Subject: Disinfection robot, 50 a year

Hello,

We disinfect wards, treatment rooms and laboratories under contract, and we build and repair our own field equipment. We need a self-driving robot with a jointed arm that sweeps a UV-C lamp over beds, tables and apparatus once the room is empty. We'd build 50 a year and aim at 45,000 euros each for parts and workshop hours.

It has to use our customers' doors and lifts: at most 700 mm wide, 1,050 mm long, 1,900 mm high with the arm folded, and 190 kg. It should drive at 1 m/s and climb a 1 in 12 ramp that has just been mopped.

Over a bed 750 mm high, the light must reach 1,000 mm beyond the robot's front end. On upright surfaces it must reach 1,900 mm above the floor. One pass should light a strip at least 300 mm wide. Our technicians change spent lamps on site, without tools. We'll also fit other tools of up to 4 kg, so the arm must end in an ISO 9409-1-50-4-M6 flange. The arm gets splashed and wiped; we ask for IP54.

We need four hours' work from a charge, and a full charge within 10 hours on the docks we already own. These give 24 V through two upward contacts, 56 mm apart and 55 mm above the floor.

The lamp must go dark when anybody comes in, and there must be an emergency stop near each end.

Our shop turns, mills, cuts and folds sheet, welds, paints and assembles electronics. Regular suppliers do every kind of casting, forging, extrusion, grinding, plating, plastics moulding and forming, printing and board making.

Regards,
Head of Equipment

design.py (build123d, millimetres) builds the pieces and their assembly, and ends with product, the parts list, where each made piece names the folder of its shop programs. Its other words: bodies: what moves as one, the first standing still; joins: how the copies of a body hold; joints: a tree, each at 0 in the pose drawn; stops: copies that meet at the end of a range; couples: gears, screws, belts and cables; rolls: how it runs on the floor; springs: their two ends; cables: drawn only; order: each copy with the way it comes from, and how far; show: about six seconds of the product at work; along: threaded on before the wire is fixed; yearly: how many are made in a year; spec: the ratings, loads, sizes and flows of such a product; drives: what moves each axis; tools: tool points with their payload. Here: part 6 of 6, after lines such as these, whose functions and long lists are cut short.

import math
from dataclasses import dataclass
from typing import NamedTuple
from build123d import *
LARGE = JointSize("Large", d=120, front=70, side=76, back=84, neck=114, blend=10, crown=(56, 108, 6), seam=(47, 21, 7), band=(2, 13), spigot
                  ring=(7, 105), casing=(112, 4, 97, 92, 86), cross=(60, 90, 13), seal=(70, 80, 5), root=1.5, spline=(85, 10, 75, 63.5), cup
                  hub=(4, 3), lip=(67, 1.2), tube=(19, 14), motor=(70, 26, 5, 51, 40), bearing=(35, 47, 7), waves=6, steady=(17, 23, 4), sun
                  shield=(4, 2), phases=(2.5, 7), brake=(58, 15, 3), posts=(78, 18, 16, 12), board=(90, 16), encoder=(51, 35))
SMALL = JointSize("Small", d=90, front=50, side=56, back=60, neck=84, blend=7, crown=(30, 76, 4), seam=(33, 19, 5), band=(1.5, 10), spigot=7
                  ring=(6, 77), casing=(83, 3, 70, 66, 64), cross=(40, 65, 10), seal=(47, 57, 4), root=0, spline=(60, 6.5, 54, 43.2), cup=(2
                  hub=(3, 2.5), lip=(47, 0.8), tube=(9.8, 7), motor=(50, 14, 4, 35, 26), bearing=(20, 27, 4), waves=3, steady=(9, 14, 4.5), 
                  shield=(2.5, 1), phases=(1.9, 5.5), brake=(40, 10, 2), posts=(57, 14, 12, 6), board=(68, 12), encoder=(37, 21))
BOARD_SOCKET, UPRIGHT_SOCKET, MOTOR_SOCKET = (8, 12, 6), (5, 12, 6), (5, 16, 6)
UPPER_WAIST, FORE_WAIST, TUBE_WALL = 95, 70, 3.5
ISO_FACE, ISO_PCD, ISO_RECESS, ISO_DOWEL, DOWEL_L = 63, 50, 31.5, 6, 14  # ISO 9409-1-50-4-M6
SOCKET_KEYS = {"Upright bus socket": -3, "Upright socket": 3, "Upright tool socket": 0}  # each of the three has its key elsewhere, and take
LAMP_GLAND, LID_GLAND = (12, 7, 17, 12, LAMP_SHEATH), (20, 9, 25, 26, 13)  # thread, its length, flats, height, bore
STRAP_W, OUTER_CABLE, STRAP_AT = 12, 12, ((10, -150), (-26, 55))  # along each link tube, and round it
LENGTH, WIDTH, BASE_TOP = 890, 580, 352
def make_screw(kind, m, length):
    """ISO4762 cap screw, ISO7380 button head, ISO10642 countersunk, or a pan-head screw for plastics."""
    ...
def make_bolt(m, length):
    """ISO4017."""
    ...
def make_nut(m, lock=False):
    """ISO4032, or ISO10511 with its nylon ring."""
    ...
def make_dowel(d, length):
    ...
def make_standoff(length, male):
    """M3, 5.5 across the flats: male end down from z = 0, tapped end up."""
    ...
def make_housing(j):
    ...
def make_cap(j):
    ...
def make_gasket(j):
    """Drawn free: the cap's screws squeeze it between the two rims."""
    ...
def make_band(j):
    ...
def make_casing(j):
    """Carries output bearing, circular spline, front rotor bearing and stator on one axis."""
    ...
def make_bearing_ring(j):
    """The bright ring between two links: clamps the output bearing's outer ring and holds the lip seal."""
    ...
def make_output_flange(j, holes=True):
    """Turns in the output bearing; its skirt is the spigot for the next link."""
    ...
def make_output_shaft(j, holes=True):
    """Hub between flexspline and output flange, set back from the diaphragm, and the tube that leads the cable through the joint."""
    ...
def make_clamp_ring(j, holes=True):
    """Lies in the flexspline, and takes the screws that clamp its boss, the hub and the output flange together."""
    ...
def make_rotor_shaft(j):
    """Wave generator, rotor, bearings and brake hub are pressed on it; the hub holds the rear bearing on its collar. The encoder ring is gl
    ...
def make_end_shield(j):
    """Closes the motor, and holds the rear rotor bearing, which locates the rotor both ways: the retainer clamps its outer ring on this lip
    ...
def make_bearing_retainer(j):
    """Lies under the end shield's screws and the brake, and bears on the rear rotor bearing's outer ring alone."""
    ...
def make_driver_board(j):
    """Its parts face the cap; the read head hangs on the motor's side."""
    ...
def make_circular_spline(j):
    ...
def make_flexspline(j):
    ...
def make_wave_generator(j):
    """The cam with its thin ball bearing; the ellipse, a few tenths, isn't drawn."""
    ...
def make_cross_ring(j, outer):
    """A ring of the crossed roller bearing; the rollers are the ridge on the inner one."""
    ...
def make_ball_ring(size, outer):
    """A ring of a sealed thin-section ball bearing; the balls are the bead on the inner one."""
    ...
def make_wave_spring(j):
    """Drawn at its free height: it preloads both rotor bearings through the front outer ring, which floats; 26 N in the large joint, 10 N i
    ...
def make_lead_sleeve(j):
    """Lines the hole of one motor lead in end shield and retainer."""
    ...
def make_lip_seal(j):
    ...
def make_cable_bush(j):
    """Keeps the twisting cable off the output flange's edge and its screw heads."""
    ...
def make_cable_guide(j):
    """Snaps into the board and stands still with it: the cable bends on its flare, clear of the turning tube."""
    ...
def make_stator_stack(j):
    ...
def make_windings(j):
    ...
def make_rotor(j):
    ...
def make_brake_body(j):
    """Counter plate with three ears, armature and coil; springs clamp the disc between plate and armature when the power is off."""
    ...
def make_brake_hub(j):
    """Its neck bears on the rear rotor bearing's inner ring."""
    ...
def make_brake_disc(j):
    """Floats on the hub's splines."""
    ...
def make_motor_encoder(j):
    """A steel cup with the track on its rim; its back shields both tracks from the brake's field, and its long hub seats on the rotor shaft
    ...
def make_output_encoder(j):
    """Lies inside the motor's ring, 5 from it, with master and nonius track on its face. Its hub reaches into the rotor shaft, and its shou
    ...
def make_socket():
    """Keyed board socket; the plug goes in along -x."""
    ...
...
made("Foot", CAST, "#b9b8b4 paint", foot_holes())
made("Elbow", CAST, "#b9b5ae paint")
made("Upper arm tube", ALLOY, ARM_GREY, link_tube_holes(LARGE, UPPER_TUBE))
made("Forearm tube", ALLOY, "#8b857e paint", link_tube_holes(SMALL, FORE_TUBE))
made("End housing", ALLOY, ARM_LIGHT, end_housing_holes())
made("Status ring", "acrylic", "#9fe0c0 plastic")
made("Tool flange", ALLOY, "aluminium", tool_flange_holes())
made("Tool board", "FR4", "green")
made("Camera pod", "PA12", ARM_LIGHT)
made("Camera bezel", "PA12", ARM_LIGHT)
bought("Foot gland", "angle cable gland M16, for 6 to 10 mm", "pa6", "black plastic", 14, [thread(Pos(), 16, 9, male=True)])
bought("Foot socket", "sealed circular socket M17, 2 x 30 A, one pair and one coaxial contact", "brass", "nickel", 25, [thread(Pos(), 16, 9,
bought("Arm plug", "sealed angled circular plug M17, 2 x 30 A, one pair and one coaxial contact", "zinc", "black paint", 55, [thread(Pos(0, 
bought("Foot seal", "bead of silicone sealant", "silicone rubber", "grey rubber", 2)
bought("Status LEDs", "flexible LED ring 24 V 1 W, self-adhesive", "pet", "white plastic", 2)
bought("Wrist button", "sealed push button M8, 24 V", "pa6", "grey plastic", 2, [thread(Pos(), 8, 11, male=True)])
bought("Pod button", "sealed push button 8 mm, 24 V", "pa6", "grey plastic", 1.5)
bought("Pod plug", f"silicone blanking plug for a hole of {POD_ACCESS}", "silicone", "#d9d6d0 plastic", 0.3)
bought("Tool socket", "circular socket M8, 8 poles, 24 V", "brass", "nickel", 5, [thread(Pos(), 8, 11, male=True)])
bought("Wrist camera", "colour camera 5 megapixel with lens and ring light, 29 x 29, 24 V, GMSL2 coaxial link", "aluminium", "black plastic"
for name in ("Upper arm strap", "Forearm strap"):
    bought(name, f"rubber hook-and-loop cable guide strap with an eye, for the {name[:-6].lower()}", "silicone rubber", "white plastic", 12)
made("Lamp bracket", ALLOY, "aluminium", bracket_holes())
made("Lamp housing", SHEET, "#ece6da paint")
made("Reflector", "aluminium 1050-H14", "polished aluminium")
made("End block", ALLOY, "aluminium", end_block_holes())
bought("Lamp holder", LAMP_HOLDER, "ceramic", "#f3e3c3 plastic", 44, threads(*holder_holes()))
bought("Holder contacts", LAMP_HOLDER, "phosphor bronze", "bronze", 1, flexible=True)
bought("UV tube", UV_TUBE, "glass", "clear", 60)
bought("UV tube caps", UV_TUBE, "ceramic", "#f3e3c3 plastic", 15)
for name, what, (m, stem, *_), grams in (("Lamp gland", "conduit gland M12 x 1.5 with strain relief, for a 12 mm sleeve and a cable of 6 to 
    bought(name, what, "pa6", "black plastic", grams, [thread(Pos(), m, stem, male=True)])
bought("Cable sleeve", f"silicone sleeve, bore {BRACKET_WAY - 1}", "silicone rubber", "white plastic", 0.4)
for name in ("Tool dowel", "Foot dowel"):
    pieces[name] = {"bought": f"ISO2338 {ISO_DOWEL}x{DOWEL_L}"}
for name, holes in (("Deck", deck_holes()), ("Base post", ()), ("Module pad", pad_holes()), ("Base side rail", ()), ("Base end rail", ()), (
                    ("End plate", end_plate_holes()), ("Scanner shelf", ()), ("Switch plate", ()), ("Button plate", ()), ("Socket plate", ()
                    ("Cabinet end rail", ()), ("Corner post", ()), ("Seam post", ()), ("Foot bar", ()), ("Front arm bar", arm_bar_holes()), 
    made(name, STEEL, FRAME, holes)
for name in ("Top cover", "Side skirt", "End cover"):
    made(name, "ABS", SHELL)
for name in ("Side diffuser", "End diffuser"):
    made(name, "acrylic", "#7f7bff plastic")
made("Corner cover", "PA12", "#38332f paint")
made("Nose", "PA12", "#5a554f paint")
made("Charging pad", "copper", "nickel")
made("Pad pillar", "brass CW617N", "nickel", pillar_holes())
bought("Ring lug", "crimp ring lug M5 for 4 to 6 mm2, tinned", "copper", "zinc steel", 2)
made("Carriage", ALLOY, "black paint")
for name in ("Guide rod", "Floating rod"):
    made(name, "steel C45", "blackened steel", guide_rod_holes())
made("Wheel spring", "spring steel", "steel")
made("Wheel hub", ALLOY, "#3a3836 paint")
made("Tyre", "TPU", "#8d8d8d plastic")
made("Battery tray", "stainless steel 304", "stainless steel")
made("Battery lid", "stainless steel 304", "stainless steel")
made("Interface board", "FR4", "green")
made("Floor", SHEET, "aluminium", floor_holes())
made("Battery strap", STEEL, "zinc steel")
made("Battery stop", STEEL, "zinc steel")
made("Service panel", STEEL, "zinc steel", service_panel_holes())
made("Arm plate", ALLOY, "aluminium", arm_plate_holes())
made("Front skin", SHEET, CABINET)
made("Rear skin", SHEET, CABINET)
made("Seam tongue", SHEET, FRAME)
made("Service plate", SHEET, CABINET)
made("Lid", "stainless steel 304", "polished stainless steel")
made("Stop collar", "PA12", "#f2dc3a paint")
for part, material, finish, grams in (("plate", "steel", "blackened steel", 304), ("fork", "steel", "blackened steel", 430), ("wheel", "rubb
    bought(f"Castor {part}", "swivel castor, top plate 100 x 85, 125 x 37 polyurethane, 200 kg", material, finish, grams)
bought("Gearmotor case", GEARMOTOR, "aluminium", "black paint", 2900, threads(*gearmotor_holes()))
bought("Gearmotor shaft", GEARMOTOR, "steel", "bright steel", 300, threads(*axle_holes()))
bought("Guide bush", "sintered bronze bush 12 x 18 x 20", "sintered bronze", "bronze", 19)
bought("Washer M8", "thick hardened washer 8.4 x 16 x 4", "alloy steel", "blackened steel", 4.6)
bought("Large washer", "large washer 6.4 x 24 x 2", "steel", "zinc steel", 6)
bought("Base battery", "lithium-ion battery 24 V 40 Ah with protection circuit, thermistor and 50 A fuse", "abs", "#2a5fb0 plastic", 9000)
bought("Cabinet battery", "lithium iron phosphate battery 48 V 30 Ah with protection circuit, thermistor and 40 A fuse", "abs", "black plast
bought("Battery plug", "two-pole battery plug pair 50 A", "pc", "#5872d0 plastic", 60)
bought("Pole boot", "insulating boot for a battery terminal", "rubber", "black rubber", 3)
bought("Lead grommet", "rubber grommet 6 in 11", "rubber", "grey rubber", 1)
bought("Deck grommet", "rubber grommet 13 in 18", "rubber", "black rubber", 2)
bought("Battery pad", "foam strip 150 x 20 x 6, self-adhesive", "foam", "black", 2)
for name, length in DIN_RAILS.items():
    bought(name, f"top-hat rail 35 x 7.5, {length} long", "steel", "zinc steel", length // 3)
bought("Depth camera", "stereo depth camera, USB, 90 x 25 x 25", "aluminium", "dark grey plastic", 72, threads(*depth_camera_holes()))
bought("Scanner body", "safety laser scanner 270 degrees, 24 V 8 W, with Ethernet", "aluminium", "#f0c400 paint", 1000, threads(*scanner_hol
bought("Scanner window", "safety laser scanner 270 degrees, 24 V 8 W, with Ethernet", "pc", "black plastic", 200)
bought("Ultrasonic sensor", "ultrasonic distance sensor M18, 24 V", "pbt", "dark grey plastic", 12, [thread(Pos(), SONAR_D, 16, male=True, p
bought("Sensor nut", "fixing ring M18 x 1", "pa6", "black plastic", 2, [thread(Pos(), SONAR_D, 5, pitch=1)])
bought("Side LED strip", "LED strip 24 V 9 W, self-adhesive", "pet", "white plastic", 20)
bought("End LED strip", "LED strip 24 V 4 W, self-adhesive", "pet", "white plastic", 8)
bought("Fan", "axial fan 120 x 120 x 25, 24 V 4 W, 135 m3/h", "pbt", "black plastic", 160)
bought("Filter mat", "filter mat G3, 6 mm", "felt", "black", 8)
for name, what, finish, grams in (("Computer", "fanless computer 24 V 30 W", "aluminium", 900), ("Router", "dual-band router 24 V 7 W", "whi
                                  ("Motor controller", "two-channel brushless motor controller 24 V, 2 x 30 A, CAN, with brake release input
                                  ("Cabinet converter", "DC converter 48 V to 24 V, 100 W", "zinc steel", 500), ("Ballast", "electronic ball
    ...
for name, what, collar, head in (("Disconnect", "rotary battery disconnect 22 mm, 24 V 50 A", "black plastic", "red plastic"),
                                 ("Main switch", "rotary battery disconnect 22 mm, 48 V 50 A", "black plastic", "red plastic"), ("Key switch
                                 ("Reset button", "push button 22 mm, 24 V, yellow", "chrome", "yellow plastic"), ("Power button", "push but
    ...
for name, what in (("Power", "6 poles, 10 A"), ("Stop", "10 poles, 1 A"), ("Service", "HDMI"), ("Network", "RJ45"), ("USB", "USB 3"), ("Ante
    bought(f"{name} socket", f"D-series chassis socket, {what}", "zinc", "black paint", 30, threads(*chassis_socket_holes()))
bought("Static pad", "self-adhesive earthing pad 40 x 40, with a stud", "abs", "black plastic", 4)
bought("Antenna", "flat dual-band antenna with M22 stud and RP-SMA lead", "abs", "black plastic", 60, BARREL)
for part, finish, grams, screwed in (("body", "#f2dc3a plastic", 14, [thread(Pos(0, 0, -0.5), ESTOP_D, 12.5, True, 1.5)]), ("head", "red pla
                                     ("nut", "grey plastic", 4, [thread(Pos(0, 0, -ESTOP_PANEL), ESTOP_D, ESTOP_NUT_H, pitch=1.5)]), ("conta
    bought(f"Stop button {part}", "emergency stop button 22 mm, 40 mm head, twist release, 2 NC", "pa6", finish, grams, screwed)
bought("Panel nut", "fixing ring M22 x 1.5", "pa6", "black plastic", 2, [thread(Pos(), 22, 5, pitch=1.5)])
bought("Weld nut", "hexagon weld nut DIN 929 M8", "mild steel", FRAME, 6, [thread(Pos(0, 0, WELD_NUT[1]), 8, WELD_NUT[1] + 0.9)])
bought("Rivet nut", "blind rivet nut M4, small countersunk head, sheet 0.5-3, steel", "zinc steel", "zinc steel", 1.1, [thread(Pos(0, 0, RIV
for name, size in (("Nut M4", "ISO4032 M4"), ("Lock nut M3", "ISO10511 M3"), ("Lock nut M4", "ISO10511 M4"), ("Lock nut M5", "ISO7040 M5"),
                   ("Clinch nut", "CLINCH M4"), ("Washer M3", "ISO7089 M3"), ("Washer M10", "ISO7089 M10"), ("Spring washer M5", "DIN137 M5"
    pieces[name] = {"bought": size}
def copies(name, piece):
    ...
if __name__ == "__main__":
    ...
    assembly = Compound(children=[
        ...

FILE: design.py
        *copies("Large rotor", make_rotor(LARGE)),  # Large rotor
        *copies("Large rotor bearing inner", make_ball_ring(LARGE.bearing, outer=False)),  # Large rotor bearing inner
        *copies("Large rotor bearing outer", make_ball_ring(LARGE.bearing, outer=True)),  # Large rotor bearing outer
        *copies("Large output flange", make_output_flange(LARGE)),  # Large output flange
        *copies("Large cable bush", make_cable_bush(LARGE)),  # Large cable bush
        *copies("Large bearing ring", make_bearing_ring(LARGE)),  # Large bearing ring
        *copies("Large lip seal", make_lip_seal(LARGE)),  # Large lip seal
        *copies("Large output bearing inner", make_cross_ring(LARGE, outer=False)),  # Large output bearing inner
        *copies("Large output bearing outer", make_cross_ring(LARGE, outer=True)),  # Large output bearing outer
        *copies("Large output shaft", make_output_shaft(LARGE)),  # Large output shaft
        *copies("Large flexspline", make_flexspline(LARGE)),  # Large flexspline
        *copies("Large clamp ring", make_clamp_ring(LARGE)),  # Large clamp ring
        *copies("Large gear dowel", make_dowel(*LARGE.dowels[:2])),  # Large gear dowel
        *copies("Large key pin", make_dowel(*LARGE.key)),  # Large key pin
        *copies("Large casing", make_casing(LARGE)),  # Large casing
        *copies("Large stator", make_stator_stack(LARGE)),  # Large stator

        *copies("Large windings", make_windings(LARGE)),  # Large windings
        *copies("Large wave spring", make_wave_spring(LARGE)),  # Large wave spring
        *copies("Large end shield", make_end_shield(LARGE)),  # Large end shield
        *copies("Large bearing retainer", make_bearing_retainer(LARGE)),  # Large bearing retainer
        *copies("Large lead sleeve", make_lead_sleeve(LARGE)),  # Large lead sleeve
        *copies("Large brake", make_brake_body(LARGE)),  # Large brake
        *copies("Large brake disc", make_brake_disc(LARGE)),  # Large brake disc
        *copies("Large brake hub", make_brake_hub(LARGE)),  # Large brake hub
        *copies("Standoff 18 long end", make_standoff(*LARGE.posts[1:3])),  # Standoff 18 long end
        *copies("Large wave generator", make_wave_generator(LARGE)),  # Large wave generator
        *copies("Large circular spline", make_circular_spline(LARGE)),  # Large circular spline
        *copies("Large motor encoder", make_motor_encoder(LARGE)),  # Large motor encoder
        *copies("Large steady bearing inner", make_ball_ring(LARGE.steady, outer=False)),  # Large steady bearing inner
        *copies("Large steady bearing outer", make_ball_ring(LARGE.steady, outer=True)),  # Large steady bearing outer
        *copies("Large output encoder", make_output_encoder(LARGE)),  # Large output encoder
        *copies("Large driver board", make_driver_board(LARGE)),  # Large driver board
        *copies("Large cable guide", make_cable_guide(LARGE)),  # Large cable guide
        *copies("Encoder read head", make_read_head()),  # Encoder read head
        *copies("Motor socket", make_upright_socket(MOTOR_SOCKET)),  # Motor socket
        *copies("Bus socket", make_socket()),  # Bus socket
        *copies("Standoff 12", make_standoff(LARGE.posts[3], 6)),  # Standoff 12
        *copies("Large cap", make_cap(LARGE)),  # Large cap
        *copies("Large gasket", make_gasket(LARGE)),  # Large gasket
        *copies("Large housing", make_housing(LARGE)),  # Large housing
        *copies("Large band", make_band(LARGE)),  # Large band
        *copies("Upper arm tube", make_link_tube(LARGE, UPPER_TUBE, UPPER_WAIST)),  # Upper arm tube
        *copies("Elbow", make_elbow()),  # Elbow
        *copies("Large light band", make_band(LARGE)),  # Large light band
        *copies("Forearm tube", make_link_tube(SMALL, FORE_TUBE, FORE_WAIST)),  # Forearm tube
        *copies("Small light band", make_band(SMALL)),  # Small light band
        *copies("Small rotor shaft", make_rotor_shaft(SMALL)),  # Small rotor shaft
        *copies("Small rotor", make_rotor(SMALL)),  # Small rotor
        *copies("Small rotor bearing inner", make_ball_ring(SMALL.bearing, outer=False)),  # Small rotor bearing inner
        *copies("Small rotor bearing outer", make_ball_ring(SMALL.bearing, outer=True)),  # Small rotor bearing outer
        *copies("Small output flange", make_output_flange(SMALL)),  # Small output flange
        *copies("Small cable bush", make_cable_bush(SMALL)),  # Small cable bush
        *copies("Small bearing ring", make_bearing_ring(SMALL)),  # Small bearing ring
        *copies("Small lip seal", make_lip_seal(SMALL)),  # Small lip seal
        *copies("Small output bearing inner", make_cross_ring(SMALL, outer=False)),  # Small output bearing inner
        *copies("Small output bearing outer", make_cross_ring(SMALL, outer=True)),  # Small output bearing outer
        *copies("Small output shaft", make_output_shaft(SMALL)),  # Small output shaft
        *copies("Small flexspline", make_flexspline(SMALL)),  # Small flexspline
        *copies("Small clamp ring", make_clamp_ring(SMALL)),  # Small clamp ring
        *copies("Small gear dowel", make_dowel(*SMALL.dowels[:2])),  # Small gear dowel
        *copies("Small key pin", make_dowel(*SMALL.key)),  # Small key pin
        *copies("Small casing", make_casing(SMALL)),  # Small casing
        *copies("Small stator", make_stator_stack(SMALL)),  # Small stator
        *copies("Small windings", make_windings(SMALL)),  # Small windings
        *copies("Small wave spring", make_wave_spring(SMALL)),  # Small wave spring
        *copies("Small end shield", make_end_shield(SMALL)),  # Small end shield
        *copies("Small bearing retainer", make_bearing_retainer(SMALL)),  # Small bearing retainer
        *copies("Small lead sleeve", make_lead_sleeve(SMALL)),  # Small lead sleeve
        *copies("Small brake", make_brake_body(SMALL)),  # Small brake
        *copies("Small brake disc", make_brake_disc(SMALL)),  # Small brake disc
        *copies("Small brake hub", make_brake_hub(SMALL)),  # Small brake hub
        *copies("Standoff 14 long end", make_standoff(*SMALL.posts[1:3])),  # Standoff 14 long end
        *copies("Small wave generator", make_wave_generator(SMALL)),  # Small wave generator
        *copies("Small circular spline", make_circular_spline(SMALL)),  # Small circular spline
        *copies("Small motor encoder", make_motor_encoder(SMALL)),  # Small motor encoder
        *copies("Small steady bearing inner", make_ball_ring(SMALL.steady, outer=False)),  # Small steady bearing inner
        *copies("Small steady bearing outer", make_ball_ring(SMALL.steady, outer=True)),  # Small steady bearing outer
        *copies("Small output encoder", make_output_encoder(SMALL)),  # Small output encoder
        *copies("Small driver board", make_driver_board(SMALL)),  # Small driver board
        *copies("Small cable guide", make_cable_guide(SMALL)),  # Small cable guide
        *copies("Standoff 6", make_standoff(SMALL.posts[3], 6)),  # Standoff 6
        *copies("Small cap", make_cap(SMALL)),  # Small cap
        *copies("Small gasket", make_gasket(SMALL)),  # Small gasket
        *copies("Small housing", make_housing(SMALL)),  # Small housing
        *copies("Small band", make_band(SMALL)),  # Small band
        *copies("Tool flange", make_tool_flange()),  # Tool flange
        *copies("Status LEDs", make_status_leds()),  # Status LEDs
        *copies("Status ring", make_status_ring()),  # Status ring
        *copies("Tool board", make_tool_board()),  # Tool board
        *copies("Upright bus socket", make_upright_socket(UPRIGHT_SOCKET, SOCKET_KEYS["Upright bus socket"])),  # Upright bus socket
        *copies("Upright socket", make_upright_socket(UPRIGHT_SOCKET, SOCKET_KEYS["Upright socket"])),  # Upright socket
        *copies("Upright tool socket", make_upright_socket(UPRIGHT_SOCKET, SOCKET_KEYS["Upright tool socket"])),  # Upright tool socket
        *copies("Camera socket", make_socket()),  # Camera socket
        *copies("Camera bezel", make_camera_bezel()),  # Camera bezel
        *copies("Wrist camera", make_wrist_camera()),  # Wrist camera
        *copies("End housing", make_end_housing()),  # End housing
        *copies("Wrist button", make_wrist_button()),  # Wrist button
        *copies("Tool socket", make_tool_socket()),  # Tool socket
        *copies("Camera pod", make_camera_pod()),  # Camera pod
        *copies("Pod button", make_pod_button()),  # Pod button
        *copies("Pod plug", make_pod_plug()),  # Pod plug
        *copies("Lamp bracket", make_lamp_bracket()),  # Lamp bracket
        *copies("Tool dowel", make_dowel(ISO_DOWEL, DOWEL_L)),  # Tool dowel
        *copies("Lamp housing", make_lamp_housing()),  # Lamp housing
        *copies("Lock nut M4", make_nut(4, lock=True)),  # Lock nut M4

        *copies("Lamp gland", make_gland(*LAMP_GLAND)),  # Lamp gland
        *copies("End block", make_end_block()),  # End block
        *copies("Cable sleeve", make_cable_sleeve()),  # Cable sleeve
        *copies("Reflector", make_reflector()),  # Reflector
        *copies("UV tube", make_uv_tube()),  # UV tube
        *copies("UV tube caps", make_tube_caps()),  # UV tube caps
        *copies("Lamp holder", make_lamp_holder()),  # Lamp holder
        *copies("Holder contacts", make_holder_contacts()),  # Holder contacts
        *copies("Upper arm strap", make_cable_strap(LARGE, UPPER_TUBE, UPPER_WAIST, STRAP_AT[0][0])),  # Upper arm strap
        *copies("Forearm strap", make_cable_strap(SMALL, FORE_TUBE, FORE_WAIST, STRAP_AT[1][0])),  # Forearm strap
        *copies("Hexagon bolt M8x16", make_bolt(8, 16)),  # Hexagon bolt M8x16
        *copies("Cap screw M5x20", make_screw("ISO4762", 5, 20)),  # Cap screw M5x20
        *copies("Button screw M6x12", make_screw("ISO7380", 6, 12)),  # Button screw M6x12
        *copies("Cap screw M8x16", make_screw("ISO4762", 8, 16)),  # Cap screw M8x16
        *copies("Cap screw M3x10", make_screw("ISO4762", 3, 10)),  # Cap screw M3x10
        *copies("Tapping screw 2.9x9.5", make_screw("TAPPING", 2.9, 9.5)),  # Tapping screw 2.9x9.5
        *copies("Tapping screw 4.8x16", make_screw("TAPPING", 4.8, 16)),  # Tapping screw 4.8x16
        *copies("Button screw M4x6", make_screw("ISO7380", 4, 6)),  # Button screw M4x6
        *copies("Button screw M4x8", make_screw("ISO7380", 4, 8)),  # Button screw M4x8
        *copies("Button screw M3x6", make_screw("ISO7380", 3, 6)),  # Button screw M3x6
        *copies("Button screw M3x25", make_screw("ISO7380", 3, 25)),  # Button screw M3x25
        *copies("Cap screw M5x8", make_screw("ISO4762", 5, 8)),  # Cap screw M5x8
        *copies("Cap screw M5x10", make_screw("ISO4762", 5, 10)),  # Cap screw M5x10
        *copies("Cap screw M5x12", make_screw("ISO4762", 5, 12)),  # Cap screw M5x12
        *copies("Cap screw M4x10", make_screw("ISO4762", 4, 10)),  # Cap screw M4x10
        *copies("Button screw M4x10", make_screw("ISO7380", 4, 10)),  # Button screw M4x10
        *copies("Button screw M4x12", make_screw("ISO7380", 4, 12)),  # Button screw M4x12
        *copies("Cap screw M10x30", make_screw("ISO4762", 10, 30)),  # Cap screw M10x30
        *copies("Button screw M5x8", make_screw("ISO7380", 5, 8)),  # Button screw M5x8
        *copies("Countersunk screw M8x35", make_screw("ISO10642", 8, 35)),  # Countersunk screw M8x35
        *copies("Button screw M4x30", make_screw("ISO7380", 4, 30)),  # Button screw M4x30
        *copies("Button screw M4x16", make_screw("ISO7380", 4, 16)),  # Button screw M4x16
        *copies("Cap screw M6x20", make_screw("ISO4762", 6, 20)),  # Cap screw M6x20
        *copies("Cap screw M4x16", make_screw("ISO4762", 4, 16)),  # Cap screw M4x16
        *copies("Cap screw M3x6", make_screw("ISO4762", 3, 6)),  # Cap screw M3x6
        *copies("Countersunk screw M4x12", make_screw("ISO10642", 4, 12)),  # Countersunk screw M4x12
        *copies("Countersunk screw M3x10", make_screw("ISO10642", 3, 10)),  # Countersunk screw M3x10
        *copies("Cap screw M5x25", make_screw("ISO4762", 5, 25)),  # Cap screw M5x25
        *copies("Cap screw M3x12", make_screw("ISO4762", 3, 12)),  # Cap screw M3x12
        *copies("Cap screw M2x6", make_screw("ISO4762", 2, 6)),  # Cap screw M2x6
        *copies("Cap screw M3x14", make_screw("ISO4762", 3, 14)),  # Cap screw M3x14
        *copies("Button screw M3x20", make_screw("ISO7380", 3, 20)),  # Button screw M3x20
        *copies("Cap screw M6x30", make_screw("ISO4762", 6, 30)),  # Cap screw M6x30
        *copies("Countersunk screw M3x20", make_screw("ISO10642", 3, 20)),  # Countersunk screw M3x20
        *copies("Button screw M3x8", make_screw("ISO7380", 3, 8)),  # Button screw M3x8
    ])

product = {
    "name": "UV-C disinfection mobile manipulator",
    "yearly": 50,
    "pieces": pieces,
    "bodies": bodies,
    "joins": joins,
    "joints": joints,
    "couples": couples,
    "stops": stops,
    "springs": springs,
    "drives": drives,
    "tools": [{"on": "Tool flange-1", "at": point(TOOL), "payload_kg": 4}],
    "rolls": {"along": [1, 0, 0], "wheels": wheels},
    "cables": cables,
    "order": order,
    "show": [
        {"move": {"roll": -400}, "seconds": 1.2},
        {"light": True, "move": {"J1": -45, "J2": 25, "J3": -45, "J4": 20, "J5": -20}, "seconds": 1.4},
        {"move": {"J1": -230, "J2": 10, "J3": -60, "J4": 70, "J5": 30, "J6": 90}, "seconds": 2.2},
        {"light": False, "move": {"J1": 0, "J2": 0, "J3": 0, "J4": 0, "J5": 0, "J6": 0, "roll": 0}, "seconds": 2},
    ],
    "spec": {"grams": 155000, "size": [LENGTH, None, None], "volts": 48, "watts": 320, "run_hours": 4, "mates": [["Tool flange-1", "PCD 50"]]},
}
